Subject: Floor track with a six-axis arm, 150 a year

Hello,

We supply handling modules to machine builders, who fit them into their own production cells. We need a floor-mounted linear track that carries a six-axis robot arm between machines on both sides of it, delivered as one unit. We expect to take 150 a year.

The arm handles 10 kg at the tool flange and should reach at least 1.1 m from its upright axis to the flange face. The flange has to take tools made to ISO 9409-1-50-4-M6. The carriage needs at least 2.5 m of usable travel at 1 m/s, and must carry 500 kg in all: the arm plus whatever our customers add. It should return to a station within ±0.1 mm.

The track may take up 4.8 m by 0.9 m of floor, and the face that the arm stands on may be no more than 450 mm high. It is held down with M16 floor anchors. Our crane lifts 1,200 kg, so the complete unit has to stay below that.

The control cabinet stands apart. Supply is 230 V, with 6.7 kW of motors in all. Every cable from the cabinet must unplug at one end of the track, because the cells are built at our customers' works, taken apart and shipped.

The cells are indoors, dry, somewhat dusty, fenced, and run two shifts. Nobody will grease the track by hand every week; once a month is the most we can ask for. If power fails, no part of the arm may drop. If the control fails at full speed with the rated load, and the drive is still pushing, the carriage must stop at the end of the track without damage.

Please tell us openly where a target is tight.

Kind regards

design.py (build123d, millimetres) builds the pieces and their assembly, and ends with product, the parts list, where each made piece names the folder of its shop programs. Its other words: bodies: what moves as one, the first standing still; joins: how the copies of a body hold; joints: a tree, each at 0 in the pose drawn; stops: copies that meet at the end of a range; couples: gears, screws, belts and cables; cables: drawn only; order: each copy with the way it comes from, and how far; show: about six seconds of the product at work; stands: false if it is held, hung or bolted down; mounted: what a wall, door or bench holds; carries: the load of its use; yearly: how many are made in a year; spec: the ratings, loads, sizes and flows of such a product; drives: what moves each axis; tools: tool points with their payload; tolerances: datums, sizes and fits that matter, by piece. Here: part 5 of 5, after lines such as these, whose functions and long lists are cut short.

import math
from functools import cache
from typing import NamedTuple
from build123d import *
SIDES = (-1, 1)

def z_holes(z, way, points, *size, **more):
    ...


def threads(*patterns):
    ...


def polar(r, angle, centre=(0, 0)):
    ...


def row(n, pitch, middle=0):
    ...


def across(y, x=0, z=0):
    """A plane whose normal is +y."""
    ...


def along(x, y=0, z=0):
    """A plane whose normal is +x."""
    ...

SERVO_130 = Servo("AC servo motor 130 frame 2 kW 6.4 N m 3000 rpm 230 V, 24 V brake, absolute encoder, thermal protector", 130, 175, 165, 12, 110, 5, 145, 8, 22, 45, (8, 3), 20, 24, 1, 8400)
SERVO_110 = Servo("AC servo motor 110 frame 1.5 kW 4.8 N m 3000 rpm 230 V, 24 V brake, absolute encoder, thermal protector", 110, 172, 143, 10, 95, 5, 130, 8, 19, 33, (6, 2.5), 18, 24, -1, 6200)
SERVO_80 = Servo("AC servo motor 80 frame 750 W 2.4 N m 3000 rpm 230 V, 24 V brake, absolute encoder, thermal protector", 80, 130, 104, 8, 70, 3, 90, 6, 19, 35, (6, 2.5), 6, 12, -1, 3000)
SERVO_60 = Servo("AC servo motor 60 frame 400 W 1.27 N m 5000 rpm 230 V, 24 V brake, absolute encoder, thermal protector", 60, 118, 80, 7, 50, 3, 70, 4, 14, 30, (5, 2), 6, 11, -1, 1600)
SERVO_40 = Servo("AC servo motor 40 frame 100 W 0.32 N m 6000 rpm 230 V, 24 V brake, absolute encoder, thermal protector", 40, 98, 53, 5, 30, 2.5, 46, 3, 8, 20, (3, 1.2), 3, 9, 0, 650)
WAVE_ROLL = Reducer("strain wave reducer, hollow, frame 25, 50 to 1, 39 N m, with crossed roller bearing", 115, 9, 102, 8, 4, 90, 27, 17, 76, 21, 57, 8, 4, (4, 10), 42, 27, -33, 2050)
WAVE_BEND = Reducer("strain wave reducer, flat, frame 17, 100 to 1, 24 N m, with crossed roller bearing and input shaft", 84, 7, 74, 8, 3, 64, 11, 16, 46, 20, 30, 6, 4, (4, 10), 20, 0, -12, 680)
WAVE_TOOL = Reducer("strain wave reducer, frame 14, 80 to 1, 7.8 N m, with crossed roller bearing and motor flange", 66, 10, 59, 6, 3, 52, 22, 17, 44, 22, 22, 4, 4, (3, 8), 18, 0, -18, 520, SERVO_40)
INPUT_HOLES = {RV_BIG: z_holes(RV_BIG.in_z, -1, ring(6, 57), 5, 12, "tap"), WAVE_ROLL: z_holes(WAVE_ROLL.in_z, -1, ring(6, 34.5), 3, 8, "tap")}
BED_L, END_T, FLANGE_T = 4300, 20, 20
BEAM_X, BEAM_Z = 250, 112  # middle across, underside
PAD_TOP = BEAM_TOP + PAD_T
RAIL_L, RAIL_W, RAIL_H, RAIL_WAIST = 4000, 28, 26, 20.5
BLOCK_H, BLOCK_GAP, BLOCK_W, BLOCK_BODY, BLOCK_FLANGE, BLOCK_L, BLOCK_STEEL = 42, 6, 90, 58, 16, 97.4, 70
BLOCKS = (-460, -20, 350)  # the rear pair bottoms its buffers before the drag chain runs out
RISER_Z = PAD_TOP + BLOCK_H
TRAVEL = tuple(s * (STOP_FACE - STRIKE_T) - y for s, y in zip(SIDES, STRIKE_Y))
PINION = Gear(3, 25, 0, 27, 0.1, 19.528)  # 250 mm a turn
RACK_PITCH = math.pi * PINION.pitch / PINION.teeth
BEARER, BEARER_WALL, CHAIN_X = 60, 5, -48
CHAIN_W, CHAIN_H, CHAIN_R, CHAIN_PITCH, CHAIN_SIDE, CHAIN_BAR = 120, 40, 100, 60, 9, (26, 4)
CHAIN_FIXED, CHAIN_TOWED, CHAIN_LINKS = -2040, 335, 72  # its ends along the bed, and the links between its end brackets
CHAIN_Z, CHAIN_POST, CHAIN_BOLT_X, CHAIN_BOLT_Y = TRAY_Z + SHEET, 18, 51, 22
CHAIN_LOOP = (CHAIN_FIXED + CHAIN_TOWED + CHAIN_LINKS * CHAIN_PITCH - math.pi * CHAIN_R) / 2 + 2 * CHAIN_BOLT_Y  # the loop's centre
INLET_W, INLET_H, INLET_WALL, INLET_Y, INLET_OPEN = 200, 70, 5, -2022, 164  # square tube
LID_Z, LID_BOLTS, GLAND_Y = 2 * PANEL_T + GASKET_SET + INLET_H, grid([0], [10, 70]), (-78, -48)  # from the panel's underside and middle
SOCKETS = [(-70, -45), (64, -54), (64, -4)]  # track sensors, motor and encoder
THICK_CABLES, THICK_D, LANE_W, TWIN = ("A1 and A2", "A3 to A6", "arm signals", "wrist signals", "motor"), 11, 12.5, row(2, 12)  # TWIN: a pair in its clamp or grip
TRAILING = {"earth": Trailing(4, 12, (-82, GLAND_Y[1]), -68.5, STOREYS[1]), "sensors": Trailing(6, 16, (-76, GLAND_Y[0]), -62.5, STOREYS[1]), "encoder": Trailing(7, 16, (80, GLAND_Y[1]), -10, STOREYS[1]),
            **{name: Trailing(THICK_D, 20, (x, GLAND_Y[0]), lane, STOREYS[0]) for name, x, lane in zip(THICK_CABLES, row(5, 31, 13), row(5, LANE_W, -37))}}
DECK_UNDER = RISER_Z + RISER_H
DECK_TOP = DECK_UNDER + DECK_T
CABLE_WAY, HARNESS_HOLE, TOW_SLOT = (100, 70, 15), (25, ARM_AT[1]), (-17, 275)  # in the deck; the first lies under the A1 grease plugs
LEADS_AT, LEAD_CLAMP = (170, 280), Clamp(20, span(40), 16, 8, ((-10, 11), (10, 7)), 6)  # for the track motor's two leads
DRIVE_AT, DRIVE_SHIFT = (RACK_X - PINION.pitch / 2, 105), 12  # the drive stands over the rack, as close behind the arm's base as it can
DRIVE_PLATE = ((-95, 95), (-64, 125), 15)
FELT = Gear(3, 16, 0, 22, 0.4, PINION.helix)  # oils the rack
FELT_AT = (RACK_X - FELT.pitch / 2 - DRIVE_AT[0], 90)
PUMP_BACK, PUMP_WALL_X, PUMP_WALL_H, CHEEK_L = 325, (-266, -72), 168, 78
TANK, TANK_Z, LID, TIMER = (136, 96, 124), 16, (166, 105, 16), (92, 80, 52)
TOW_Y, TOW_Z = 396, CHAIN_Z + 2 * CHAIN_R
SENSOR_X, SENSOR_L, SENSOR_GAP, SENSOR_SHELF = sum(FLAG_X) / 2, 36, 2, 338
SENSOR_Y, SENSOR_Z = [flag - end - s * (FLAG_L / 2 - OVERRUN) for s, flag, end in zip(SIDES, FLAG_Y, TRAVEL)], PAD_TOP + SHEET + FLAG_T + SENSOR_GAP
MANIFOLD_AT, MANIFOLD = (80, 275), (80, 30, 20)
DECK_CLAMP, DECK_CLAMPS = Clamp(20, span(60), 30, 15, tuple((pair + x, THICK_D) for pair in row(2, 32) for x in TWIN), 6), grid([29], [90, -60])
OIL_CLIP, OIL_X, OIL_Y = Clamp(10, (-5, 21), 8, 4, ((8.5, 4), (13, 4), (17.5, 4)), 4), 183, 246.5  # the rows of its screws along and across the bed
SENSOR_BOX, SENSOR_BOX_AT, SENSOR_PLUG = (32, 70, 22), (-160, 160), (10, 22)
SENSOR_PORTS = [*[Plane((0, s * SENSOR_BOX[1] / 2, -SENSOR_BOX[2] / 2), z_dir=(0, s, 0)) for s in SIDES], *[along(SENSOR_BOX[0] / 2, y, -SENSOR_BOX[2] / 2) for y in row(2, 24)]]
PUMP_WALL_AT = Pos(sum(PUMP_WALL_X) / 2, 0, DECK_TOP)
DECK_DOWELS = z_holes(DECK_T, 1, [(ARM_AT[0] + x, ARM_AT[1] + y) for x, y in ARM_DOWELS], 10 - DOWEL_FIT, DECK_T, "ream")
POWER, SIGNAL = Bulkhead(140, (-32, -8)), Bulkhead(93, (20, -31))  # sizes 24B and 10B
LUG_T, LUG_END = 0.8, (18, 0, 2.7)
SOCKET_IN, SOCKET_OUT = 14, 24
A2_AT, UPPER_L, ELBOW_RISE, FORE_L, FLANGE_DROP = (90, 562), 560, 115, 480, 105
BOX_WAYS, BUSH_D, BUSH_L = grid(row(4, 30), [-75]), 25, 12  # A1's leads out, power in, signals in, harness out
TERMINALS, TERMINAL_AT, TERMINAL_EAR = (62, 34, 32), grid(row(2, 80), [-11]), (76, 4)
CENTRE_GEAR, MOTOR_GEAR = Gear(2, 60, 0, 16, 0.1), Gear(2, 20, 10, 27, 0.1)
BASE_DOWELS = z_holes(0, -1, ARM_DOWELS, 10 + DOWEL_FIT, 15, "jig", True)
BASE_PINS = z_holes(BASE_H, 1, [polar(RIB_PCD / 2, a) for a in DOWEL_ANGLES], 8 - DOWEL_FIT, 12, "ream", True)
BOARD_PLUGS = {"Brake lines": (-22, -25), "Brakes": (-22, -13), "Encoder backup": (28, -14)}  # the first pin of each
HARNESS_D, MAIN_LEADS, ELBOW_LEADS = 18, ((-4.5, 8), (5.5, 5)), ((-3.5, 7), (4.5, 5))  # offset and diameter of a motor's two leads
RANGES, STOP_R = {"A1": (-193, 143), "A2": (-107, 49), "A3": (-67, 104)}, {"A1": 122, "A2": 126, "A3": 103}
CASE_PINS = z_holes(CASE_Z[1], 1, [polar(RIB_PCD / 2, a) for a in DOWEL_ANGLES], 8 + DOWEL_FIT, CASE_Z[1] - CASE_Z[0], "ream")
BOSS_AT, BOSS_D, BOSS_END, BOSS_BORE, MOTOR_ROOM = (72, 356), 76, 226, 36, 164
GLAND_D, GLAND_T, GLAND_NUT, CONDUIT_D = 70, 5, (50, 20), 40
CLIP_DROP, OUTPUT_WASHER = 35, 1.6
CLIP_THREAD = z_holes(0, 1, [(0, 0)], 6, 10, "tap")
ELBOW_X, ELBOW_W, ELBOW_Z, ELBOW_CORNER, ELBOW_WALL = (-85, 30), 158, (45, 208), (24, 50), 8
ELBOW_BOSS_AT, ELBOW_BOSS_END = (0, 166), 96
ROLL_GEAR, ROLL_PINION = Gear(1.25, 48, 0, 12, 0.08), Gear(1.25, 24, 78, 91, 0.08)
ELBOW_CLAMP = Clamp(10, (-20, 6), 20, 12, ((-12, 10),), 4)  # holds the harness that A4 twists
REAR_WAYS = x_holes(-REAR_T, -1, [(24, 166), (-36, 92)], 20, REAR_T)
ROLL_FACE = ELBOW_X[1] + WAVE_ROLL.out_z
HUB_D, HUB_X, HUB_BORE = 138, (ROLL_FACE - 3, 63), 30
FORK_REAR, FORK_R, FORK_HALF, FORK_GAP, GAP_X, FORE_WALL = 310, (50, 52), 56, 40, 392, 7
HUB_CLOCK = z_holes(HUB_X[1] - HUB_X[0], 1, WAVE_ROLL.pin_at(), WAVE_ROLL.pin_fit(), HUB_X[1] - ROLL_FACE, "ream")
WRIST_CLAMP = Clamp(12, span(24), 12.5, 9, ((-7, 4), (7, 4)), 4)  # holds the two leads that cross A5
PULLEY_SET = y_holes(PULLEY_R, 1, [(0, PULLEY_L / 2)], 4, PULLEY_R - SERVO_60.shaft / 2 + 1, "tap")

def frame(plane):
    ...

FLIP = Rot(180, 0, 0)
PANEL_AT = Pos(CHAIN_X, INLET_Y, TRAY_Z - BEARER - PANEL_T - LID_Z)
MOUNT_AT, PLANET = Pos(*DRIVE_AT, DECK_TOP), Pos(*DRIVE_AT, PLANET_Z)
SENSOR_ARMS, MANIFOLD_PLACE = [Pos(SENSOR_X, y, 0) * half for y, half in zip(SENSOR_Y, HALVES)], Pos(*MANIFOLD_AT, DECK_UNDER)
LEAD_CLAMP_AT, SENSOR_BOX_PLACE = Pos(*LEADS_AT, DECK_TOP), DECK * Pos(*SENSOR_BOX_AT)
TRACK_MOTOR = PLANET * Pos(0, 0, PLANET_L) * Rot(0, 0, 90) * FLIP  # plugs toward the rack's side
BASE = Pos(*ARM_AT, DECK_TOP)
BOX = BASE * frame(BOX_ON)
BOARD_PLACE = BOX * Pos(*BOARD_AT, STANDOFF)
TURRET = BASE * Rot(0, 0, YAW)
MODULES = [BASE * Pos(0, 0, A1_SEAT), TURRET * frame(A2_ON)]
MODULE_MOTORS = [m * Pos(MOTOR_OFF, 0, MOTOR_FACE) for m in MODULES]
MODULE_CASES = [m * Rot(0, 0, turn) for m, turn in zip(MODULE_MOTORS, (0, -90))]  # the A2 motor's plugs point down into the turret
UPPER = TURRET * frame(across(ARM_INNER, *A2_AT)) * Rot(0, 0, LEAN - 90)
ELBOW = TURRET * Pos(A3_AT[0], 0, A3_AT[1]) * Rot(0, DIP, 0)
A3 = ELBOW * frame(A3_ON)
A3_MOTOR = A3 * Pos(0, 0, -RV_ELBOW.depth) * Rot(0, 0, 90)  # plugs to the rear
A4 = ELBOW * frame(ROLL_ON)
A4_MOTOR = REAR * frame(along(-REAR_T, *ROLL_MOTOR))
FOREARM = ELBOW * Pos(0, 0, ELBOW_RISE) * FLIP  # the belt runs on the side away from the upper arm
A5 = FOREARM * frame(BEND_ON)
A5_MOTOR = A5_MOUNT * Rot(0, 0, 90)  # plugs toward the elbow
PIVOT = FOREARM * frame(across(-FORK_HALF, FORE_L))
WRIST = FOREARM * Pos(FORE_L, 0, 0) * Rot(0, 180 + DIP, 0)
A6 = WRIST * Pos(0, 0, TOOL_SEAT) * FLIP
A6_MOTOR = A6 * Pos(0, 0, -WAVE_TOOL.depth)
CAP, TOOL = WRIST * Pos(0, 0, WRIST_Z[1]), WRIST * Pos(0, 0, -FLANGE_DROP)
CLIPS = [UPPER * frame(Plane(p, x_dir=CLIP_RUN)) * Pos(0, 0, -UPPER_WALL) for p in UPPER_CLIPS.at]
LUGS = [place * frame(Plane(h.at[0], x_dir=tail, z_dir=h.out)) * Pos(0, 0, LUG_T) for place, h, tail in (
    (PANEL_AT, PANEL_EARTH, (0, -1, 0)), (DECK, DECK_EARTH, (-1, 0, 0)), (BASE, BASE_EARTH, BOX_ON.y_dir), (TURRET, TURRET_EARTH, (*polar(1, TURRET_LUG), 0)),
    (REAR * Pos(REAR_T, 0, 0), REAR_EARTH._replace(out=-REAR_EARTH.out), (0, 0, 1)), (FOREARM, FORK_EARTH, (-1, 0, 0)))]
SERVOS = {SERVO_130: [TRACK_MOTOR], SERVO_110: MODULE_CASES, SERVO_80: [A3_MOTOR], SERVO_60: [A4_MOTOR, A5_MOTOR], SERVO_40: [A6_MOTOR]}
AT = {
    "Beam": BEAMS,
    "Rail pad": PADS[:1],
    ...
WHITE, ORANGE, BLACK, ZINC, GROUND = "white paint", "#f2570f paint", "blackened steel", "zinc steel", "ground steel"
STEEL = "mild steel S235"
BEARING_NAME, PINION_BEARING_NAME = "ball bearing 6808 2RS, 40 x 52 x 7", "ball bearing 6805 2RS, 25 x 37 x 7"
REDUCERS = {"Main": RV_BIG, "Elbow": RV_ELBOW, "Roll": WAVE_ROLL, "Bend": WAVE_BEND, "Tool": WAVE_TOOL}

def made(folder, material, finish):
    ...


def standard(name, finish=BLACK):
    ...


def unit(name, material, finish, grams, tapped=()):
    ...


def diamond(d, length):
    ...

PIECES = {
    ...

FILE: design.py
    "Drum screw": standard("ISO4762 M5x10"),
    "Conduit gland": made("conduit_gland", "aluminium 6061-T6", ORANGE),
    "Gland screw": standard("ISO4762 M4x12"),
    "Gland set screw": standard("ISO4026 M4x6"),
    "Upper arm": made("upper_arm", "aluminium A356", ORANGE),
    "Conduit clamp": unit("hinged conduit clamp 40 with M6 boss", "PA6", "black plastic", 12, threads(CLIP_THREAD)),
    "Conduit clamp screw": standard("ISO7380 M6x16", ORANGE),
    "Elbow housing": made("elbow", "aluminium A356", ORANGE),
    "Elbow reducer screw": standard("ISO4762 M6x30"),
    "Elbow output dowel": standard("ISO2338 6x16", GROUND),
    "Elbow output screw": standard("ISO4762 M8x30"),
    "Elbow output washer": standard("ISO7089 M8"),
    "Elbow motor screw": standard("ISO4762 M6x20"),
    "Elbow plate": made("elbow_plate", "aluminium 6061-T6", ORANGE),
    "Elbow plate dowel": standard("ISO2338 5x16", GROUND),
    "Elbow plate screw": standard("ISO4762 M6x16"),
    "Grommet": unit("slit rubber strain relief grommet, push-in, 7 and 5 x 20", "rubber", "black rubber", 6),
    "Elbow cable clamp": unit("cable clamp, split, for 10 mm, one M4", "PA6", "black plastic", 4),
    "Elbow clamp screw": standard("ISO4762 M4x30"),
    "Roll reducer screw": standard("ISO4762 M4x16"),
    "Roll output dowel": diamond(*WAVE_ROLL.pin),
    "Roll gear": made("roll_gear", "case-hardening steel 16MnCr5", GROUND),
    "Roll gear screw": standard("ISO4762 M3x16"),
    "Roll pinion": made("roll_pinion", "case-hardening steel 16MnCr5", GROUND),
    "Core plug": unit("sealing cup DIN443 20, zinc-plated", "steel", ZINC, 4.5),
    "Roll O-ring": standard("ORING 90x1.5", "black rubber"),
    "A4 shaft seal": unit("rotary shaft seal 25 x 40 x 7, type A, nbr", "rubber", "black rubber", 11.8),
    "Pinion bearing inner": unit(PINION_BEARING_NAME, "bearing steel", GROUND, 8),
    "Pinion bearing outer": unit(PINION_BEARING_NAME, "bearing steel", GROUND, 14),
    "Elbow grease plug": standard("ISO4026 M10x10"),
    "Wrist motor screw": standard("ISO4762 M4x12"),
    "Roll hub": made("roll_hub", "aluminium 6061-T6", ORANGE),
    "Roll hub screw": standard("ISO4762 M4x14"),
    "Roll hub dowel": standard("ISO2338 6x20", GROUND),
    "Roll hub diamond pin": diamond(6, 20),
    "Roll sleeve": made("roll_sleeve", "steel C45", GROUND),
    "Forearm": made("forearm", "aluminium A356", ORANGE),
    "Forearm screw": standard("ISO4762 M6x25"),
    "Motor mount": made("motor_mount", STEEL, ZINC),
    "Motor mount screw": standard("ISO4762 M4x12"),
    "Pulley": unit("timing pulley HTD 5M, 30 teeth, 9 mm belt, bore 14, keyway and M4 hole", "aluminium", "aluminium", 60, threads(PULLEY_SET)),
    "Pulley set screw": standard("ISO4026 M4x10"),
    "Belt": {**unit("timing belt round-tooth 5 mm, 9 wide, endless, 450 long, 90 teeth", "rubber", "black rubber", 14), "flexible": True},
    "Bend reducer screw": standard("ISO4762 M3x16"),
    "Bend output dowel": diamond(*WAVE_BEND.pin),
    "Bend output screw": standard("ISO4762 M4x14"),
    "Pivot": made("pivot", "steel C45", GROUND),
    "Pivot screw": standard("ISO4762 M4x12"),
    "Pivot bearing inner": unit(BEARING_NAME, "bearing steel", GROUND, 15),
    "Pivot bearing outer": unit(BEARING_NAME, "bearing steel", GROUND, 17),
    "Wrist cable clamp": unit("twin cable clamp, split, for 4 mm, one M4", "PA6", "black plastic", 4),
    "Wrist clamp screw": standard("ISO7380 M4x20", ZINC),
    "Belt cover": made("belt_cover", "PC-ABS V0", ORANGE),
    "Cable cover": made("cable_cover", "PC-ABS V0", ORANGE),
    "Side cover screw": standard("ISO4762 M4x10"),
    "Wrist": made("wrist", "aluminium A356", ORANGE),
    "Tool reducer screw": standard("ISO4762 M3x16"),
    "Tool output dowel": diamond(*WAVE_TOOL.pin),
    "Tool motor screw": standard("ISO4762 M3x12"),
    "Wrist cap": made("wrist_cap", "PA12", ORANGE),
    "Cap screw": standard("ISO4762 M3x10"),
    "Tool flange": made("tool_flange", "steel C45", BLACK),
    "Tool flange screw": standard("ISO4762 M4x10"),
}
for size, r in REDUCERS.items():
    PIECES[f"{size} reducer case"] = unit(r.name, "alloy steel", "grey steel", 0.58 * r.grams, threads(r.motor_holes()) if r.motor else ())
    PIECES[f"{size} reducer output"] = unit(r.name, "alloy steel", GROUND, 0.375 * r.grams, threads(r.out_holes()))
    PIECES[f"{size} reducer input"] = unit(r.name, "alloy steel", GROUND, 0.045 * r.grams, threads(INPUT_HOLES[r]) if r.bore else ())

for s in SERVOS:
    for part, material, finish, share in (("stator", "aluminium, electrical steel and copper", "black paint", 0.55), ("brake", "steel and copper", "black paint", 0.2),
                                          ("encoder", "PA6-GF30 and electronics", "black plastic", 0.04), ("plug", "PA6-GF30 and brass", "black plastic", 0.005), ("rotor", "steel and magnets", GROUND, 0.2)):
        PIECES[f"Servo {s.side} {part}"] = unit(s.name, material, finish, share * s.grams)


def every(*names):
    return [f"{name}-{k}" for name in names for k in range(1, len(AT[name]) + 1)]


def some(name, *numbers):
    return [f"{name}-{k}" for k in numbers]


def half_of(k, *names):
    """The first (1) or the second (2) half of the copies."""
    return [copy for name in names for copy in every(name)[(k - 1) * len(AT[name]) // 2:k * len(AT[name]) // 2]]


def servo(side, k=1):
    """What stands still of a servo."""
    return [*[f"Servo {side} {part}-{k}" for part in ("stator", "brake", "encoder")], *some(f"Servo {side} plug", 2 * k - 1, 2 * k)]


def reducer(size, k=1):
    return [f"{size} reducer {part}-{k}" for part in ("case", "output", "input")]


def point(place, at=(0, 0, 0)):
    return [round(v, 4) for v in (place * Pos(*at)).position]


def way(place, local=(0, 0, 1)):
    return [round(v, 6) for v in (place * Pos(*local)).position - place.position]


def module(k):
    """What stands still in the A1 (1) or the A2 (2) drive."""
    return [*servo(110, k), *half_of(k, "Main reducer case", "Main reducer screw", "Main motor screw", "Grease plug", "Reducer O-ring", "Motor O-ring")]


def earth(*numbers):
    return [copy for name in ("Earth lock washer", "Earth lug", "Earth screw") for copy in some(name, *numbers)]


BODIES = {
    "frame": every("Beam"),
    "carriage": [*every("Guide block", "Riser", "Riser screw", "Carriage plate", "Deck screw", "Drive plate", "Drive washer", "Drive screw", "Push block", "Push block screw", "Push screw", "Push nut",
                        "Planetary case", "Planetary screw", "Track motor screw", "Felt axle", "Tow bracket", "Tow screw", "Drag chain upper run", "Pump bracket", "Pump cheek", "Pump foot screw", "Pump tank", "Pump head",
                        "Pump screw", "Sensor bracket", "Sensor bracket screw", "Limit switch", "Switch nut", "Oil manifold", "Manifold screw", "Arm base", "Base dowel", "Base screw", "Eye bolt",
                        "Junction box", "Box screw", "Backup board", "Board spacer", "Board screw", "Gear case", "Gear case dowel", "Gear case screw", "Cable sleeve", "Edge trim", "Lead clamp",
                        "Lead clamp screw", "Strike plate", "Strike screw", "Deck cable clamp", "Deck clamp screw", "Oil tube clip", "Oil clip screw", "Sensor box", "Sensor box screw",
                        "Base diamond pin", "Gear case diamond pin", "Box gasket", "A1 lead grip", "Power grip", "Signal grip", "Power terminals", "Signal terminals", "Terminal screw"),
                 *half_of(2, "Chain screw", "Chain nut"), "Harness grip-1", "Stop pin-1", "Stop ring-1", *earth(2, 3), *servo(130), *module(1)],
    "pinion": every("Pinion", "Planetary output", "End washer", "Pinion screw"),
    "track rotor": every("Servo 130 rotor", "Planetary input", "Collar screw"),
    "felt gear": every("Felt gear"),
    "turret": [*every("Turret", "Drum cover", "Drum screw", "Harness clamp", "Harness clamp screw", "A1 shaft seal"), "Harness grip-2", *earth(4),
               *half_of(1, "Main reducer output", "Main output dowel", "Main output screw", "Conduit gland", "Gland screw", "Gland set screw"), *module(2)],
    "upper arm": [*every("Upper arm", "Elbow reducer output", "Elbow output dowel", "Elbow output screw", "Elbow output washer", "Main output washer", "Conduit clamp", "Conduit clamp screw"),
                  *half_of(2, "Main reducer output", "Main output dowel", "Main output screw"), *some("Stop pin", 2, 3), *some("Stop ring", 2, 3)],
    "elbow": [*every("Elbow housing", "Elbow reducer case", "Elbow reducer screw", "Elbow motor screw", "Elbow plate", "Elbow plate dowel", "Elbow plate screw", "Grommet", "Roll reducer case",
                     "Roll reducer screw", "Elbow cable clamp", "Elbow clamp screw", "Roll O-ring", "A4 shaft seal", "Pinion bearing outer", "Elbow grease plug"),
              *half_of(2, "Conduit gland", "Gland screw", "Gland set screw"), *half_of(1, "Wrist motor screw"), *earth(5), *servo(80), *servo(60, 1)],
    "forearm": [*every("Forearm", "Roll reducer output", "Roll hub", "Roll hub screw", "Roll hub dowel", "Roll sleeve", "Forearm screw", "Motor mount", "Motor mount screw", "Belt", "Bend reducer case",
                       "Bend reducer screw", "Pivot", "Pivot screw", "Pivot bearing inner", "Belt cover", "Cable cover", "Side cover screw", "Wrist cable clamp", "Wrist clamp screw",
                       "Roll output dowel", "Roll hub diamond pin"),
                *half_of(2, "Wrist motor screw"), *earth(6), *servo(60, 2)],
    "wrist": [*every("Wrist", "Bend reducer output", "Bend output dowel", "Bend output screw", "Pivot bearing outer", "Tool reducer case", "Tool reducer screw", "Tool motor screw", "Wrist cap", "Cap screw"), *servo(40)],
    "flange": every("Tool flange", "Tool reducer output", "Tool output dowel", "Tool flange screw"),
    **{f"A{k} input": half_of(k, "Main reducer input", "Centre gear", "Centre gear screw") for k in (1, 2)},
    **{f"A{k} rotor": [f"Servo 110 rotor-{k}", f"Motor pinion-{k}", f"Pinion set screw-{k}"] for k in (1, 2)},
    "A3 rotor": every("Servo 80 rotor", "Elbow reducer input"),
    "A4 input": every("Roll reducer input", "Roll gear", "Roll gear screw"),
    "A4 rotor": ["Servo 60 rotor-1", "Roll pinion-1", "Pinion set screw-3", "Pinion bearing inner-1", "Core plug-1"],
    "A5 input": ["Bend reducer input-1", "Pulley-2", "Pulley set screw-2"],
    "A5 rotor": ["Servo 60 rotor-2", "Pulley-1", "Pulley set screw-1"],
    "A6 rotor": every("Servo 40 rotor", "Tool reducer input"),
}

JOINS = [
    *[[copy, f"Beam-{k}", "weld"] for k in (1, 2) for copy in half_of(k, "Stiffener", "Beam flange", "Foot plate", "Gusset", "Splice pad", "Inner splice pad", "Sole pad")],
    ["Rail pad-1", "Beam-1", "weld"], ["Near rail pad-1", "Beam-2", "weld"],
    *[[end, "Socket box-1", "weld"] for end in every("Socket box lid", "Socket box rim")],
    *[[member, other, "weld"] for member in every("Cross member") for other in every("Beam", "Tray bearer")],
    *[[plate, member, "weld"] for plate, member in zip(every("Stiffener"), every("Cross member") + every("Cross member")[::-1])],
    *[[web, f"Foot plate-{k // 2 + 1}", "weld"] for k, web in enumerate(every("Gusset"))],
    *[[cheek, "Pump bracket-1", "weld"] for cheek in every("Pump cheek")],
    *[[pin, f"{seat}-1", "press"] for name, seat in (
        ("Rack dowel", "Rail pad"), ("Base dowel", "Carriage plate"), ("Base diamond pin", "Carriage plate"), ("Gear case dowel", "Arm base"), ("Gear case diamond pin", "Arm base"),
        ("A1 lead grip", "Arm base"), ("Power grip", "Arm base"), ("Signal grip", "Arm base"), ("Cable sleeve", "Gear case"), ("A1 shaft seal", "Turret"), ("Elbow plate dowel", "Elbow housing"),
        ("A4 shaft seal", "Elbow housing"), ("Grommet", "Elbow plate"), ("Pinion bearing inner", "Roll pinion"), ("Core plug", "Roll pinion"), ("Roll hub dowel", "Roll hub"), ("Roll hub diamond pin", "Roll hub"),
        ("Roll sleeve", "Roll hub"), ("Pivot bearing outer", "Wrist")) for pin in every(name)],
    *[[pin, link, "press"] for pin, link in zip(every(*[f"{size} output dowel" for size in REDUCERS]), every("Turret", "Upper arm", "Upper arm", "Roll hub", "Wrist", "Tool flange"))],
    *[[buffer, pin, "press"] for buffer, pin in zip(every("Stop ring"), every("Stop pin"))],
    ["Harness grip-1", "Arm base-1", "press"], ["Harness grip-2", "Harness clamp-1", "press"],
    ["Planetary input-1", "Servo 130 rotor-1", "clamp"],
]


def hinge(name, on, moves, place, axis=(0, 0, 1), **more):
    return {"name": name, "type": "hinge", "on": on, "moves": moves, "at": point(place), "axis": way(place, axis), **more}


def spindle(name, on, place, axis=(0, 0, 1)):
    return hinge(name, on, name, place, axis)


JOINTS = [
    {"name": "track", "type": "slide", "on": "frame", "moves": "carriage", "at": [BEAM_X, BLOCKS[1], PAD_TOP + RAIL_H], "axis": [0, 1, 0], "range": list(TRAVEL)},
    hinge("A1", "carriage", "turret", MODULES[0], range=list(RANGES["A1"])),
    hinge("A2", "turret", "upper arm", MODULES[1], range=list(RANGES["A2"])),
    hinge("A3", "upper arm", "elbow", A3, range=list(RANGES["A3"])),
    hinge("A4", "elbow", "forearm", A4, range=[-180, 180]),
    hinge("A5", "forearm", "wrist", A5, range=[-202, 28]),
    hinge("A6", "wrist", "flange", A6, range=[-360, 360]),
    spindle("pinion", "carriage", PLANET), spindle("track rotor", "carriage", PLANET), spindle("felt gear", "carriage", AT["Felt gear"][0]),
    spindle("A1 input", "carriage", MODULES[0]), spindle("A1 rotor", "carriage", MODULE_MOTORS[0]),
    spindle("A2 input", "turret", MODULES[1]), spindle("A2 rotor", "turret", MODULE_MOTORS[1]),
    spindle("A3 rotor", "elbow", A3), spindle("A4 input", "elbow", A4), spindle("A4 rotor", "elbow", A4_MOTOR),
    spindle("A5 input", "forearm", A5), spindle("A5 rotor", "forearm", A5_MOTOR, (0, 0, -1)), spindle("A6 rotor", "wrist", A6),
]


def geared(follows, drive, ratio, first, second, **more):
    return {"follows": follows, "drive": drive, "ratio": ratio, "between": [first, second], **more}


def reduced(follows, drive, ratio, size, k=1):
    return geared(follows, drive, ratio, f"{size} reducer input-{k}", f"{size} reducer output-{k}", unit=True)


COUPLES = [  # Rack-3 stands for all four butted lengths
    geared("pinion", "track", -360 / (PINION.teeth * RACK_PITCH), "Pinion-1", "Rack-3"),
    geared("felt gear", "track", -360 / (FELT.teeth * RACK_PITCH), "Felt gear-1", "Rack-3"),
    geared("track rotor", "pinion", 10, "Planetary input-1", "Planetary output-1", unit=True),
    *[reduced(f"A{k} input", f"A{k}", -40, "Main", k) for k in (1, 2)],
    *[geared(f"A{k} rotor", f"A{k} input", -CENTRE_GEAR.teeth / MOTOR_GEAR.teeth, f"Motor pinion-{k}", f"Centre gear-{k}") for k in (1, 2)],
    reduced("A3 rotor", "A3", 105, "Elbow"),
    reduced("A4 input", "A4", -50, "Roll"),
    geared("A4 rotor", "A4 input", -ROLL_GEAR.teeth / ROLL_PINION.teeth, "Roll pinion-1", "Roll gear-1"),
    reduced("A5 input", "A5", -100, "Bend"),
    {"follows": "A5 rotor", "drive": "A5 input", "between": ["Pulley-1", "Pulley-2"], "belt": "Belt-1"},
    reduced("A6 rotor", "A6", -80, "Tool"),
]

DRIVES = [{"joint": joint, "by": [f"Servo {side} {part}-{k}" for part in ("stator", "rotor")], "rated": rated, "peak": peak, "speed": speed, "brake": True} for joint, side, k, rated, peak, speed in (
    ("track", 130, 1, 1400, 4200, 1000), ("A1", 110, 1, 410, 1030, 150), ("A2", 110, 2, 410, 1030, 150), ("A3", 80, 1, 167, 412, 170),
    ("A4", 60, 1, 39, 98, 300), ("A5", 60, 2, 24, 54, 300), ("A6", 40, 1, 7.8, 23, 450))]


# ---------------------------------------------------------------- cables
def waypoint(body, p, heading):
    return [body, [round(v, 2) for v in p], [round(v, 3) for v in heading.normalized()]]


def cable(d, finish, *legs, bend=0):
    """Legs are a body, a place and corners seen from there; each corner is rounded to the bend, or to four diameters, as far as there is room."""
    corners = [(body, Vector(point(place, p))) for body, place, *points in legs for p in points]
    runs = [b - a for (_, a), (_, b) in zip(corners, corners[1:])]
    wants = [0, *[(bend or max(4 * d, 20)) * math.tan(math.radians(a.get_angle(b)) / 2) + 0.1 for a, b in zip(runs, runs[1:])], 0]
    rooms = [min(1, (run.length - 0.5) / (a + b)) if a + b else 1 for run, a, b in zip(runs, wants, wants[1:])]
    stops = [(*corners[0], runs[0])]
    for (body, corner), a, b, want, room in zip(corners[1:], runs, runs[1:], wants[1:], map(min, rooms, rooms[1:])):
        stops += [(body, corner - a.normalized() * want * room, a), (body, corner + b.normalized() * want * room, b)]
    stops.append((*corners[-1], runs[-1]))
    return {"d": d, "finish": finish, "through": [waypoint(*stop) for stop in stops]}


def plugged(body, place, s, k, lead):
    """The last leg of a lead: straight into a servo's plug."""
    return body, place * frame(s.socket_at(k)), s.lead_at(lead), s.lead_at()


def coil(start, steps, radius, height):
    """Corners round z, six to a turn, from the start angle; radius and height run evenly between their two values."""
    along_it = lambda ends, k: ends[0] + (ends[1] - ends[0]) * k / steps
    return [(*polar(along_it(radius, k) / math.cos(math.radians(30)), start + 60 * k), along_it(height, k)) for k in range(steps + 1)]


WORLD, SHEATH, EARTH, OIL_TUBE = Pos(), "black rubber", "green rubber", "white plastic"
HIGH_RUN, LEAD_RUN = {name: TOW_Z + CHAIN_H / 2 - c.storey for name, c in TRAILING.items()}, DECK_TOP + LEAD_CLAMP.rise
UNDER_DECK, OIL_RUN, PORT_RUN = DECK_UNDER - DECK_CLAMP.rise, DECK_UNDER - OIL_CLIP.rise, DECK_UNDER - SENSOR_BOX[2] / 2
SIDE_RUN = -FORK_HALF - WRIST_CLAMP.rise  # under the forearm's cable cover


def from_socket(x, y):
    return "frame", PANEL_AT, (x, y, SOCKET_IN), (x, y, SOCKET_IN + 20.5)


def trailing(name, start, *legs):
    """Out of the socket box through its gland, and through the drag chain."""
    d, _, (x, y), lane, storey = TRAILING[name]
    finish, radius, low = EARTH if name == "earth" else SHEATH, CHAIN_R - storey, CHAIN_Z + CHAIN_H / 2 + storey
    mouth = min(lane, lane + 0.3 * (CHAIN_X + x - lane))
    fixed = cable(d, finish, start, ("frame", PANEL_AT, (x, y, LID_Z - 18)),
                  ("frame", WORLD, (CHAIN_X + x, INLET_Y + y, low), (mouth, CHAIN_FIXED - 30 + 2 * d, low), (lane, CHAIN_FIXED + 200, low)), on_carriage((lane, CHAIN_LOOP, low)))
    loop = [waypoint("carriage", (lane, *polar(radius, a, (CHAIN_LOOP, low + radius))), Vector(0, *polar(1, a + 90))) for a in row(5, 30)]
    towed = cable(d, finish, on_carriage(off_chain(name, CHAIN_LOOP)), *legs)
    return {**fixed, "through": fixed["through"] + loop + towed["through"]}


def off_chain(name, y):
    """In line with the cable's lane in the upper run."""
    return TRAILING[name].lane, y, HIGH_RUN[name]


def on_carriage(*points):
    return "carriage", WORLD, *points


def in_box(*points):
    return "carriage", BOX, *points


def box_way(k, z, shift=0):
    return BOX_WAYS[k][0] + shift, BOX_WAYS[k][1], z


def at_terminals(k, x, side, z, out=0):
    """On the lower (-1) or the upper (1) face of the power (0) or the signal (1) block."""
    return TERMINAL_AT[k][0] + x, TERMINAL_AT[k][1] + side * (TERMINALS[1] / 2 + out), z


def to_arm(name, k):
    """Down through the deck, through its clamps, up into the arm's base and through the grip into the junction box."""
    grip, shift = k // 2 + 1, TWIN[k % 2]
    lane, x = TRAILING[name].lane + LANE_W, DECK_CLAMPS[0][0] + DECK_CLAMP.leads[k][0]
    _, y, z = point(BOX, box_way(grip, -100, shift))
    return (on_carriage(off_chain(name, TOW_SLOT[1]), (lane, TOW_SLOT[1] + 15, UNDER_DECK), (lane, 205 + 6 * k, UNDER_DECK), (x, 125 + 6 * k, UNDER_DECK), (x, y, UNDER_DECK), (x, y, z)),
            in_box(box_way(grip, SHEATH_END, shift)))


def to_port(k, lead):
    return "carriage", SENSOR_BOX_PLACE * frame(SENSOR_PORTS[k]), (0, 0, SENSOR_PLUG[1] + lead), (0, 0, SENSOR_PLUG[1])


def from_lug(body, k, lead=16):
    return body, LUGS[k - 1], LUG_END, (LUG_END[0] + lead, *LUG_END[1:])


def from_board(name, pins):
    x, y = BOARD_PLUGS[name]
    return "carriage", BOARD_PLACE, (x + 2 * (pins - 1), y, 10), (x + 2 * (pins - 1), y, 33)


def oil_line(s, k):
    """From the manifold across the deck and along it, through the clips, to a block's end cap; the last line turns back to its block."""
    x, cross, side = MANIFOLD_AT[0] + s * (20 - 7 * k), OIL_Y - OIL_CLIP.leads[k][0], s * (OIL_X + OIL_CLIP.leads[2 - k][0])
    facing = 1 if k < 2 else -1
    cap, turn = BLOCKS[(1, 0, 2)[k]] + facing * BLOCK_L / 2, cross - 48
    return cable(4, OIL_TUBE, on_carriage((x, MANIFOLD_AT[1] - MANIFOLD[1] / 2, OIL_RUN), (x, cross, OIL_RUN), (side, cross, OIL_RUN), (side, cap + 85 if k < 2 else turn, OIL_RUN - 12 * (k == 2)),
                                          (s * 232, cap + 45 if k < 2 else turn, RISER_Z - 9), (s * 232, cap, RISER_Z - 9)))


SHEATH_END = 16  # over the junction box's floor; from there the cores run in sleeves
# The arm's harness is one loom of torsion-rated robot cable. Its cores run unbroken from the terminals to the plugs, and part at these branches.
TURRET_BRANCH, ELBOW_BRANCH, FORE_BRANCH = (15, -10, 368), (-40, 30, 178), (226, -36, 0)
# Its slack: a loop in the base for A1, four turns in the forearm for A4, and a flat spiral under the cable cover for A5.
A1_LOOP = [(0, -45, 58), (0, 95, 58), (-108, 95, 84), (-108, -108, 92), (0, -108, 110), (0, 0, 128)]
A4_COIL, A5_COIL_ON = [(0, 0, 72), (14, 20, 102), (-18, 31, 126), *coil(180, 23, (31, 31), (134, 222))], FOREARM * frame(across(-FORK_HALF, FORE_L))
CONDUIT = [("turret", TURRET, (BOSS_AT[0], BOSS_END + GLAND_T, BOSS_AT[1]), (BOSS_AT[0], BOSS_END + 35, BOSS_AT[1]), (BOSS_AT[0], 385, 305), (70, 405, 485)),
           ("upper arm", UPPER, (-10, 0, 135)), ("upper arm", CLIPS[0], (-62, 0, -CLIP_DROP)), ("upper arm", CLIPS[1], (62, 0, -CLIP_DROP)), ("upper arm", UPPER, (UPPER_L - 20, -25, 130)),
           ("elbow", ELBOW, (-110, 330, 60), (-60, 300, 170), (ELBOW_BOSS_AT[0], 190, ELBOW_BOSS_AT[1]), (ELBOW_BOSS_AT[0], ELBOW_BOSS_END + GLAND_T, ELBOW_BOSS_AT[1]))]

# The controller's cabinet holds the seven drivers, the 24 V supply and the two-channel stop circuit; the cables end at the five sockets.
#   230 V servo bus, fused in the cabinet: the power socket carries A1 to A3 on its 40 A poles (7 A rated on A1 and A2, 4.5 on A3; three times that for a second), A4 to A6 on its
#     16 A poles (2.8, 2.8 and 1 A, likewise) and the earth, in two cables: 7 cores of 1.5 mm2 for A1, A2 and the earth, and 12 of 0.75 mm2 for A3 to A6.
#     Socket 2 (6 poles, 28 A) carries the track motor (9 A rated, 28 peak) and its brake (24 V, 1 A).
#   The signal socket uses 36 of its 42 poles: 12 for the six encoders' data, 12 for their 5 V (a pair each), 2 for the thermal protectors in series, 2 for 24 V and its return,
#     6 for the brakes' lines and 2 for the backup cell's monitor. The 24 V go to the backup board's 5 A fuse, and from there to the six brakes (2.8 A).
#     They run in two screened cables, each of 9 pairs of 0.25 mm2 and a pair of 0.75 mm2 for the 24 V: the arm's (A1 to A3, the cell's monitor) and the wrist's (A4 to A6, the protectors).
#   Socket 1 (6 poles) leads to the sensor box: 24 V for the oil pump (0.9 A), its level switch and the two limit switches. Socket 3 (12 poles) is the track's encoder, whose cell is in the cabinet.
#   Earth: bed, carriage, base, turret, elbow and forearm each have a stud; the wrist is earthed through its motor's lead.
#   Stop category 1: the drivers brake the axes and hold them, the brake contactors open, and torque goes off 0.2 s later. Each brake has its own line, so the cabinet's
#     hold-to-run buttons release one axis at a time, and its own 33 V clamp, so it falls in within 40 ms when the power fails.
#   The track runs in a fenced cell whose gate is in that circuit: rack, pinion and carriage have no guard of their own.
CABLES = [
    *[trailing(name, from_socket(x, -54), *to_arm(name, k)) for k, (name, x) in enumerate(zip(THICK_CABLES, row(2, 16, POWER.at[0]) + row(2, 16, SIGNAL.at[0])))],
    *[trailing(name, from_socket(*SOCKETS[k + 1]), on_carriage(off_chain(name, LEADS_AT[1] + y), (TRAILING[name].lane + 70, LEADS_AT[1] + y, LEAD_RUN), (225, LEADS_AT[1] + y, LEAD_RUN)),
               plugged("carriage", TRACK_MOTOR, SERVO_130, k, LEADS_AT[1] + y - DRIVE_AT[1] - SERVO_130.lead_at()[0]))
      for k, (name, (y, _)) in enumerate(zip(("motor", "encoder"), LEAD_CLAMP.leads))],
    # the sensor box, with the limit switches and the pump
    trailing("sensors", from_socket(*SOCKETS[0]), on_carriage(off_chain("sensors", 295), (-61, 285, PORT_RUN - 9), (-66, 200, PORT_RUN - 9)), to_port(2, 45)),
    *[cable(4, SHEATH, on_carriage((SENSOR_X, y, SENSOR_Z + SENSOR_L), (SENSOR_X, y, PORT_RUN + 4)), to_port(k, 18)) for k, y in enumerate(SENSOR_Y)],
    cable(5, SHEATH, ("carriage", PUMP_WALL_AT, (TIMER[0] / 2, 280, 180), (108, 280, 180)), on_carriage((-61, 258, TOW_Z + CHAIN_H / 2), (-61, 258, PORT_RUN), (-76, 215, PORT_RUN)), to_port(3, 35)),
    # the earth: to the bed, from there to the carriage, and from the harness to the links
    cable(4, EARTH, from_socket(POWER.at[0], 30), ("frame", PANEL_AT, (-55, -4, 34), (-70, 2, 8.5)), ("frame", LUGS[0], LUG_END)),
    trailing("earth", ("frame", LUGS[0], LUG_END, (36, *LUG_END[1:]), (65, -10, 35)), on_carriage(off_chain("earth", 215)), ("carriage", LUGS[1], (38, *LUG_END[1:]), LUG_END)),
    cable(3, EARTH, from_lug("carriage", 3, 8), in_box(at_terminals(0, -27, -1, 8))),
    cable(3, EARTH, from_lug("turret", 4, 9), ("turret", LUGS[3], (29, 0, 45)), ("turret", TURRET, TURRET_BRANCH)),
    cable(3, EARTH, from_lug("elbow", 5), ("elbow", LUGS[4], (36, 0, 40)), ("elbow", ELBOW, ELBOW_BRANCH)),
    cable(3, EARTH, from_lug("forearm", 6), ("forearm", FOREARM, (350, SIDE_RUN - 1, -27), (288, SIDE_RUN - 1, -28), (288, -28, -28), FORE_BRANCH)),
    # inside the junction box: in to the terminals, on to the harness, and by way of the board
    *[cable(8, SHEATH, in_box(box_way(k + 1, SHEATH_END, shift), at_terminals(k, x + shift, -1, 24, 14), at_terminals(k, x + shift, -1, 24))) for k, x in ((0, 14), (1, -12)) for shift in TWIN],
    cable(8, SHEATH, in_box(at_terminals(0, 22, -1, 8), at_terminals(0, 22, -1, 8, 26), (25, -56, 8), box_way(3, SHEATH_END))),
    cable(8, SHEATH, in_box(at_terminals(1, 8, -1, 24), at_terminals(1, 8, -1, 24, 14), box_way(3, SHEATH_END))),
    cable(4, SHEATH, from_board("Brake lines", 8), in_box((26, 28, 40), at_terminals(1, -14, 1, 26))),
    cable(4, SHEATH, from_board("Brakes", 7), in_box((-30, -10, 43), (30, -45, 43), box_way(3, SHEATH_END))),
    cable(3, SHEATH, from_board("Encoder backup", 2), in_box((55, 20, 42), at_terminals(1, 20, 1, 24, 12), at_terminals(1, 20, 1, 24))),
    # A1, and the harness through its sleeve
    *[cable(d, SHEATH, in_box(*start, box_way(0, z, x), box_way(0, -70, x)), ("carriage", BASE, over), plugged("carriage", MODULE_CASES[0], SERVO_110, k, 35), bend=25)
      for k, ((x, d), z, start, over) in enumerate(zip(MAIN_LEADS, (27, 41), ([at_terminals(0, -9.5, -1, 26)], [at_terminals(1, -26, -1, 26), at_terminals(1, -26, -1, 30, 18), (-15, -54, 41)]),
                                                      ((-45, 50, 80), (-30, 45, 35))))],
    cable(HARNESS_D, SHEATH, in_box(box_way(3, SHEATH_END)), ("carriage", BASE, *A1_LOOP), ("turret", TURRET, (0, 0, 335), TURRET_BRANCH)),
    cable(16, SHEATH, ("turret", TURRET, TURRET_BRANCH, (BOSS_AT[0], -22, BOSS_AT[1]), (BOSS_AT[0], BOSS_END + GLAND_T, BOSS_AT[1]))),
    *[cable(d, SHEATH, ("turret", TURRET, TURRET_BRANCH, corner), plugged("turret", MODULE_CASES[1], SERVO_110, k, lead))
      for k, ((_, d), corner, lead) in enumerate(zip(MAIN_LEADS, ((-40, -15, 370), (-25, -50, 380)), (35, 24)))],
    cable(CONDUIT_D, SHEATH, *CONDUIT),  # corrugated conduit round the harness
    # the elbow
    cable(12, SHEATH, ("elbow", ELBOW, (ELBOW_BOSS_AT[0], ELBOW_BOSS_END + GLAND_T, ELBOW_BOSS_AT[1]), (ELBOW_BOSS_AT[0] - 6, 52, ELBOW_BOSS_AT[1]), ELBOW_BRANCH)),
    cable(10, SHEATH, ("elbow", ELBOW, ELBOW_BRANCH, *[(ELBOW_X[0] + ELBOW_CLAMP.rise, 0, z) for z in (187, ELBOW_RISE)]),
          ("forearm", FOREARM * frame(along(0)), *A4_COIL), ("forearm", FOREARM, FORE_BRANCH), bend=31),
    *[cable(d, SHEATH, ("elbow", ELBOW, ELBOW_BRANCH, (-56 + 14 * k, p.Y - y, 155), (-56 + 14 * k, p.Y - y, p.Z), (-135, p.Y - y, p.Z), (-135, p.Y - y + 20, 38)), plugged("elbow", A3_MOTOR, SERVO_80, k, 23))
      for p in REAR_WAYS.at[1:] for k, (y, d) in enumerate(ELBOW_LEADS)],
    *[cable(d, SHEATH, ("elbow", ELBOW, ELBOW_BRANCH, (-66, p.Y + y, p.Z), (-120, p.Y + y, p.Z), (-160 - 32 * k, -8, p.Z + 6 + 8 * k)), plugged("elbow", A4_MOTOR, SERVO_60, k, 36))
      for p in REAR_WAYS.at[:1] for k, (y, d) in enumerate(ELBOW_LEADS)],
    # the forearm and the wrist
    *[cable(5, SHEATH, ("forearm", FOREARM, FORE_BRANCH, corner), plugged("forearm", A5_MOTOR, SERVO_60, k, 17)) for k, corner in enumerate(((250, -6, 27), (278, -16, 28)))],
    *[cable(4, SHEATH, ("forearm", FOREARM, FORE_BRANCH, (288, -30, z), (288, SIDE_RUN - 1, z), (385, SIDE_RUN, lane), (FORE_L - r - 1, SIDE_RUN, lane)),
            ("forearm", A5_COIL_ON * FLIP, *coil(220, steps, (r - 1, 15), (12, 12)), *coil(280 + 60 * steps, 1, (11, 8), (9, 1))),
            ("wrist", WRIST, (x, -42, 2), (x, -23, 2)), plugged("wrist", A6_MOTOR, SERVO_40, k, 14.5), bend=30)
      for k, ((lane, _), z, r, steps, x) in enumerate(zip(WRIST_CLAMP.leads, (-21, -13), (41, 36.5), (17, 14), (-6.4, 6.4)))],
    # the oil lines are hollow, and run from the pump through the manifold to the six blocks and the felt gear
    cable(4, OIL_TUBE, ("carriage", PUMP_WALL_AT, (66, PUMP_BACK - LID[1] / 2 - 20, TANK_Z + TANK[2] + LID[2] + 14), (66, 252, 200), (169, 250, 200)),
          on_carriage((0, 250, DECK_UNDER - 10), (20, MANIFOLD_AT[1], DECK_UNDER - 10), (MANIFOLD_AT[0] - MANIFOLD[0] / 2, MANIFOLD_AT[1], DECK_UNDER - 10))),
    *[oil_line(s, k) for s in SIDES for k in range(3)],
    cable(4, OIL_TUBE, ("carriage", MANIFOLD_PLACE, (0, MANIFOLD[1] / 2, -10), (0, 80, -10), (30, 80, 60)), ("carriage", MOUNT_AT, (*FELT_AT, 55), (*FELT_AT, DRIVE_PLATE[2] + 6))),
]


# ---------------------------------------------------------------- order of assembly
def put(copies, direction, travel):
    return {"put": copies, "from": list(direction), "travel": travel}


def fit(copies, travel, local=(0, 0, 1)):
    """One step for each direction from which these copies come along an axis of their own."""
    steps = {}
    for copy in copies:
        name, k = copy.rsplit("-", 1)
        steps.setdefault(tuple(v + 0 for v in way(AT[name][int(k) - 1], local)), []).append(copy)
    return [put(together, direction, travel) for direction, together in steps.items()]


def drive_in(*names, travel=60):
    return [step for name in names for step in fit(every(name), travel)]


def one_by_one(name, direction, travel):
    return [put(every(name)[k::2], direction, travel) for k in (0, 1)]


def group(name, first, *steps):
    return {"group": name, "steps": [{"put": first}, *steps]}


def motor(side, k=1):
    return [*servo(side, k), f"Servo {side} rotor-{k}"]


ABOVE, BELOW, BACK = (0, 0, 1), (0, 0, -1), (0, 0, -1)


def outward(k, sign=1):
    """Away from the bed's middle, on the side of beam k."""
    return sign * (3 - 2 * k), 0, 0

def main_drive(k):
    """The A1 or A2 reducer with its gear, and the motor with its pinion, into their pocket."""
    return [group(f"A{k} reducer", reducer("Main", k), *fit(some("Centre gear", k), 30, BACK), *fit(half_of(k, "Centre gear screw"), 30)),
            *fit(some("Reducer O-ring", k), 60), put([f"@A{k} reducer"], way(MODULES[k - 1]), 120), *fit(half_of(k, "Main reducer screw"), 60),
            group(f"A{k} motor", motor(110, k), *fit(some("Motor O-ring", k), 50), *fit(some("Motor pinion", k), 40), *fit(some("Pinion set screw", k), 15)),
            put([f"@A{k} motor"], way(MODULES[k - 1], BACK), 250), *fit(half_of(k, "Main motor screw", "Grease plug"), 200)]


def stop_pins(*numbers):
    return [step for name in ("Stop pin", "Stop ring") for step in fit(some(name, *numbers), 30)]


def earth_stud(k, travel):
    return [step for copy in earth(k) for step in fit([copy], travel)]


ORDER = [
    # the welded bed
    {"put": ["Beam-1"]}, put(every("Cross member"), outward(2), 50), put(["Beam-2"], outward(2), 50), put(some("Beam flange", 1, 4), (0, -1, 0), 40), put(some("Beam flange", 2, 3), (0, 1, 0), 40),
    put(every("Stiffener"), ABOVE, 150), put(every("Tray bearer"), ABOVE, 150), put(every("Foot plate", "Sole pad"), BELOW, 50),
    *[put(half_of(k, "Gusset", "Splice pad"), outward(k), 100) for k in (1, 2)], *[put(half_of(k, "Inner splice pad"), BELOW, 150) for k in (1, 2)],
    *drive_in("Rail pad", "Near rail pad"),
    # feet
    put(every("Floor plate"), BELOW, 30), *[put(half_of(k, "Upper foot nut", "Lower foot nut"), outward(k), 100) for k in (1, 2)], *drive_in("Foot stud", "Jack screw", travel=130),
    # rack and guides
    *one_by_one("Rack", ABOVE, 60), *drive_in("Rack screw", "Rack dowel"), *one_by_one("Rack strip", ABOVE, 60), *drive_in("Strip screw", travel=120),
    *one_by_one("Guide shield", ABOVE, 60), *drive_in("Limit flag", "Flag screw", "Shield screw", "Rail", "Rail clamp", "Clamp screw", "Rail screw"),
    *[put(some("Guide block", k, k + 3), (0, 1, 0), 2700) for k in (1, 2, 3)], *drive_in("Riser", "Riser screw", "Strike plate", "Strike screw"),
    *one_by_one("Chain tray", ABOVE, 120), *drive_in("Tray screw", travel=120),
    # the carriage
    group("deck", every("Carriage plate"), *drive_in("Base dowel", "Base diamond pin"), put(every("Oil manifold", "Sensor box"), BELOW, 40),
          *drive_in("Manifold screw", "Sensor box screw", "Oil tube clip", "Oil clip screw", "Deck cable clamp", "Deck clamp screw"),
          {"put": every("Edge trim"), "in_place": "threaded"},  # pushed on round the edge
          *[step for k in (1, 2) for step in (
              group(f"switch {k}", some("Sensor bracket", k), put(some("Limit switch", k), BELOW, 60), put(some("Switch nut", 2 * k - 1), ABOVE, 40), put(some("Switch nut", 2 * k), BELOW, 40)),
              put([f"@switch {k}"], BELOW, 40))], *drive_in("Sensor bracket screw")),
    put(["@deck"], ABOVE, 100), *drive_in("Deck screw", travel=80),
    group("drive", every("Drive plate"), put(every("Planetary case", "Planetary output", "Planetary input"), ABOVE, 130), *drive_in("Planetary screw"), put(every("Pinion"), BELOW, 60),
          put(every("End washer"), BELOW, 20), *drive_in("Pinion screw"), put(every("Felt axle", "Felt gear"), BELOW, 60), put(motor(130), ABOVE, 60), *drive_in("Track motor screw", "Collar screw", travel=200)),
    {"put": ["@drive"], "path": [[-DRIVE_SHIFT, 0, 0], [0, 0, 150]]}, *drive_in("Drive washer", "Drive screw", travel=300),
    group("mesh setter", every("Push block"), *drive_in("Push nut", "Push screw")), put(["@mesh setter"], (-1, 0, 0), 40), *drive_in("Push block screw", "Tow bracket", "Tow screw", "Lead clamp", "Lead clamp screw"),
    {"put": every("Drag chain lower run", "Drag chain upper run"), "in_place": "threaded"},  # one chain, laid in link by link
    put(half_of(1, "Chain nut"), BELOW, 180), *[put(some("Chain nut", k), (s, 0, 0), 40) for k, s in zip((3, 4), SIDES)], *drive_in("Chain screw", travel=120),
    group("socket box", every("Socket box"), put(every("Socket box lid"), ABOVE, 30), put(every("Socket box rim"), BELOW, 30),
          *drive_in("Power gland", "Signal gland", "Motor gland", "Sensor gland", "Encoder gland", "Earth gland")),
    put(["@socket box"], (0, -1, 0), 260), *drive_in("Socket box screw", travel=120),
    group("panel", every("Socket panel"), *drive_in("Socket", "Power socket", "Signal socket", "Power socket screw", "Signal socket screw", "Panel gasket"), *earth_stud(1, 40)),
    put(["@panel"], BELOW, 40), *drive_in("Panel screw"), *earth_stud(2, 200),
    group("pump stand", every("Pump bracket"), put(every("Pump cheek"), ABOVE, 200)), put(["@pump stand"], ABOVE, 200), *drive_in("Pump foot screw", travel=200),
    put(every("Pump head", "Pump tank"), ABOVE, 200), *drive_in("Pump screw"),
    # ends and covers
    *[step for k in (1, 2) for step in [put(half_of(k, "Guide cover")[n::2], outward(k), 120) for n in (0, 1)]], *drive_in("Cover screw"),
    *[step for k, t in ((1, -1), (2, 1)) for step in (
        group(f"end {k}", some("End plate", k), put(some("Stop block", k, k + 2), (0, -t, 0), 40), *fit(some("Stop screw", 2 * k - 1, 2 * k, 2 * k + 3, 2 * k + 4), 60),
              *[put(some("Buffer", n) + some("Buffer rod", n), (0, -t, 0), 40) for n in (k, k + 2)]),
        put([f"@end {k}"], (0, t, 0), 220))], *drive_in("End plate screw"),
    # the arm
    *drive_in("Arm base", "Base screw", "Eye bolt", "A1 lead grip", "Power grip", "Signal grip", travel=70), *fit(some("Harness grip", 1), 30), *earth_stud(3, 30),
    *drive_in("Power terminals", "Signal terminals", "Terminal screw", "Board spacer", "Backup board", "Board screw", "Box gasket", "Junction box", "Box screw", "Gear case dowel", "Gear case diamond pin", travel=70),
    group("A1 drive", every("Gear case"), put(every("Cable sleeve"), BELOW, 140), *main_drive(1), *stop_pins(1)), put(["@A1 drive"], ABOVE, 300), *drive_in("Gear case screw"),
    group("turret", every("Turret"), *fit(some("Main output dowel", 1), 30), *drive_in("A1 shaft seal")), put(["@turret"], ABOVE, 60),
    *fit(half_of(1, "Main output screw"), 400), *drive_in("Harness clamp", "Harness clamp screw", travel=400), *fit(some("Harness grip", 2), 400), *earth_stud(4, 400),
    *main_drive(2), put(every("Drum cover"), way(TURRET, (0, -1, 0)), 300), *drive_in("Drum screw", travel=220),
    *fit(some("Conduit gland", 1), 30), *fit(half_of(1, "Gland screw", "Gland set screw"), 30),
    group("upper arm", every("Upper arm"), *fit(some("Main output dowel", 2) + every("Elbow output dowel"), 30), *stop_pins(2, 3)),
    put(["@upper arm"], way(UPPER), 130), *drive_in("Main output washer", travel=130), *fit(half_of(2, "Main output screw"), 130),
    group("elbow", every("Elbow housing"),
          group("A3 drive", reducer("Elbow"), put(motor(80), way(A3, BACK), 50), *drive_in("Elbow motor screw", travel=150)), put(["@A3 drive"], way(A3), 220), *drive_in("Elbow reducer screw"),
          group("A4 reducer", reducer("Roll"), *fit(every("Roll gear"), 20, BACK), *drive_in("Roll gear screw")),
          *drive_in("A4 shaft seal", "Roll O-ring", travel=90), put(["@A4 reducer"], way(A4), 90), *drive_in("Roll reducer screw", "Elbow plate dowel", "Elbow grease plug"),
          group("A4 motor", every("Elbow plate"), *fit(every("Grommet"), 30, BACK), *earth_stud(5, 30), *drive_in("Elbow cable clamp", "Elbow clamp screw"),
                put(motor(60, 1), way(A4, BACK), 50), *fit(half_of(1, "Wrist motor screw"), 140),
                group("A4 pinion", every("Roll pinion"), *drive_in("Core plug"), put(every("Pinion bearing inner", "Pinion bearing outer"), way(A4, BACK), 80)), put(["@A4 pinion"], way(A4), 60), *fit(some("Pinion set screw", 3), 15)),
          put(["@A4 motor"], way(A4, BACK), 120), *drive_in("Elbow plate screw", travel=140), *fit(some("Conduit gland", 2), 30), *fit(half_of(2, "Gland screw", "Gland set screw"), 30)),
    put(["@elbow"], way(A3, BACK), 60), *drive_in("Elbow output washer", "Elbow output screw", travel=130),
    *[{"put": [copy], "path": [[run * v for v in way(UPPER, (1, 0, 0))], [110 * v for v in way(UPPER)]]} for copy, run in zip(every("Conduit clamp"), (-70, 100))], *drive_in("Conduit clamp screw"),
    group("A4 hub", every("Roll hub"), *drive_in("Roll hub dowel", "Roll hub diamond pin"), *fit(every("Roll output dowel"), 30), *fit(every("Roll sleeve"), 110, BACK)),
    put(["@A4 hub"], way(A4), 110), *drive_in("Roll hub screw"), put(every("Forearm"), way(A4), 40), *drive_in("Forearm screw", travel=500),
    group("wrist", every("Wrist"), *fit(every("Bend output dowel"), 30), put(every("Pivot bearing inner", "Pivot bearing outer"), way(PIVOT, BACK), 20)), put(["@wrist"], way(FOREARM, (1, 0, 0)), 130),
    put(reducer("Bend"), way(A5, BACK), 50), *drive_in("Bend reducer screw"), *drive_in("Bend output screw", travel=120), *fit(every("Pivot"), 40, BACK), *drive_in("Pivot screw"),
    put(reducer("Tool"), way(A6), 60), *drive_in("Tool reducer screw"), put(motor(40), way(A6, BACK), 150), *drive_in("Tool motor screw", travel=130),
    group("flange", every("Tool flange"), *fit(every("Tool output dowel"), 30)), put(["@flange"], way(TOOL, BACK), 30), *drive_in("Tool flange screw", "Wrist cap", "Cap screw"),
    group("A5 motor", every("Motor mount"), put(motor(60, 2), way(A5_MOTOR, BACK), 50), *fit(half_of(2, "Wrist motor screw"), 140), *fit(some("Pulley", 1), 30), *fit(some("Pulley set screw", 1), 25)),
    put(["@A5 motor"], way(A5_MOTOR), 140), *fit(some("Pulley", 2), 30), *fit(some("Pulley set screw", 2), 25),
    {"put": every("Belt"), "in_place": "wound"},  # endless, and walked over the flanges while the mount is slack
    *earth_stud(6, 30), *drive_in("Wrist cable clamp", "Wrist clamp screw", "Motor mount screw", "Belt cover", "Cable cover", "Side cover screw"),
]


# ---------------------------------------------------------------- close positions of the locating holes
PIN_ZONE, LONG_PIN_ZONE = 0.025, 0.05  # beside a pilot; on a pair of pins far apart


def located(zone, *patterns):
    return [{"at": [round(v, 3) for v in p - h.out * h.depth / 2], "d": h.d, "size": "H7", "position": zone} for h in patterns for p in h.at]


TOLERANCES = {
    "Carriage plate": {"features": located(LONG_PIN_ZONE, DECK_DOWELS)},
    "Arm base": {"features": located(LONG_PIN_ZONE, BASE_DOWELS, BASE_PINS)},
    "Gear case": {"features": located(LONG_PIN_ZONE, CASE_PINS)},
    "Roll hub": {"features": located(PIN_ZONE, HUB_CLOCK, z_holes(0, -1, [(0, 0)], WAVE_ROLL.out_d, ROLL_FACE - HUB_X[0]))},
}

product = {
    "name": "Seventh-axis floor track with a six-axis arm",
    "yearly": 150,
    "pieces": PIECES,
    "bodies": BODIES,
    "joins": JOINS,
    "joints": JOINTS,
    "stops": [*[{"joint": "track", "at": end, "between": [f"Strike plate-{k}", f"Buffer rod-{k}"]} for k, end in enumerate(TRAVEL, 3)],  # and likewise on the near rail
              *[{"joint": joint, "at": end, "between": [f"Stop ring-{k}", link]} for k, (joint, link) in enumerate(zip(RANGES, ("Turret-1", "Turret-1", "Elbow housing-1")), 1) for end in RANGES[joint]]],
    "couples": COUPLES,
    "drives": DRIVES,
    "tools": [{"on": "Tool flange-1", "at": point(TOOL), "payload_kg": 10}],
    "carries": [{"on": ["Carriage plate-1"], "newtons": 5000}],
    "cables": CABLES,
    "order": ORDER,
    "tolerances": TOLERANCES,
    "show": [
        {"move": {"A1": -25, "A2": 14, "A3": 22, "A5": -36, "A6": 90}, "seconds": 1.2},
        {"move": {"track": -700, "A1": -110, "A2": -35, "A3": 15, "A4": 60, "A5": -40, "A6": 0}, "seconds": 1.4},
        {"move": {"track": -1300, "A1": -185, "A2": 12, "A3": 24, "A4": 0, "A5": -36, "A6": -180}, "seconds": 1.4},
        {"move": {"track": 400, "A1": -40, "A2": -25, "A3": 10, "A4": -45, "A5": -20, "A6": 0}, "seconds": 2},
        {"move": {"track": 0, "A1": 0, "A2": 0, "A3": 0, "A4": 0, "A5": 0}, "seconds": 0.8},
    ],
    "mounted": every("Floor plate"),
    "stands": False,
    "spec": {"grams": 870000, "size": [None, BED_L + 32, None], "mates": [["Tool flange-1", "PCD 50"]], "volts": 230, "watts": 6700},
}
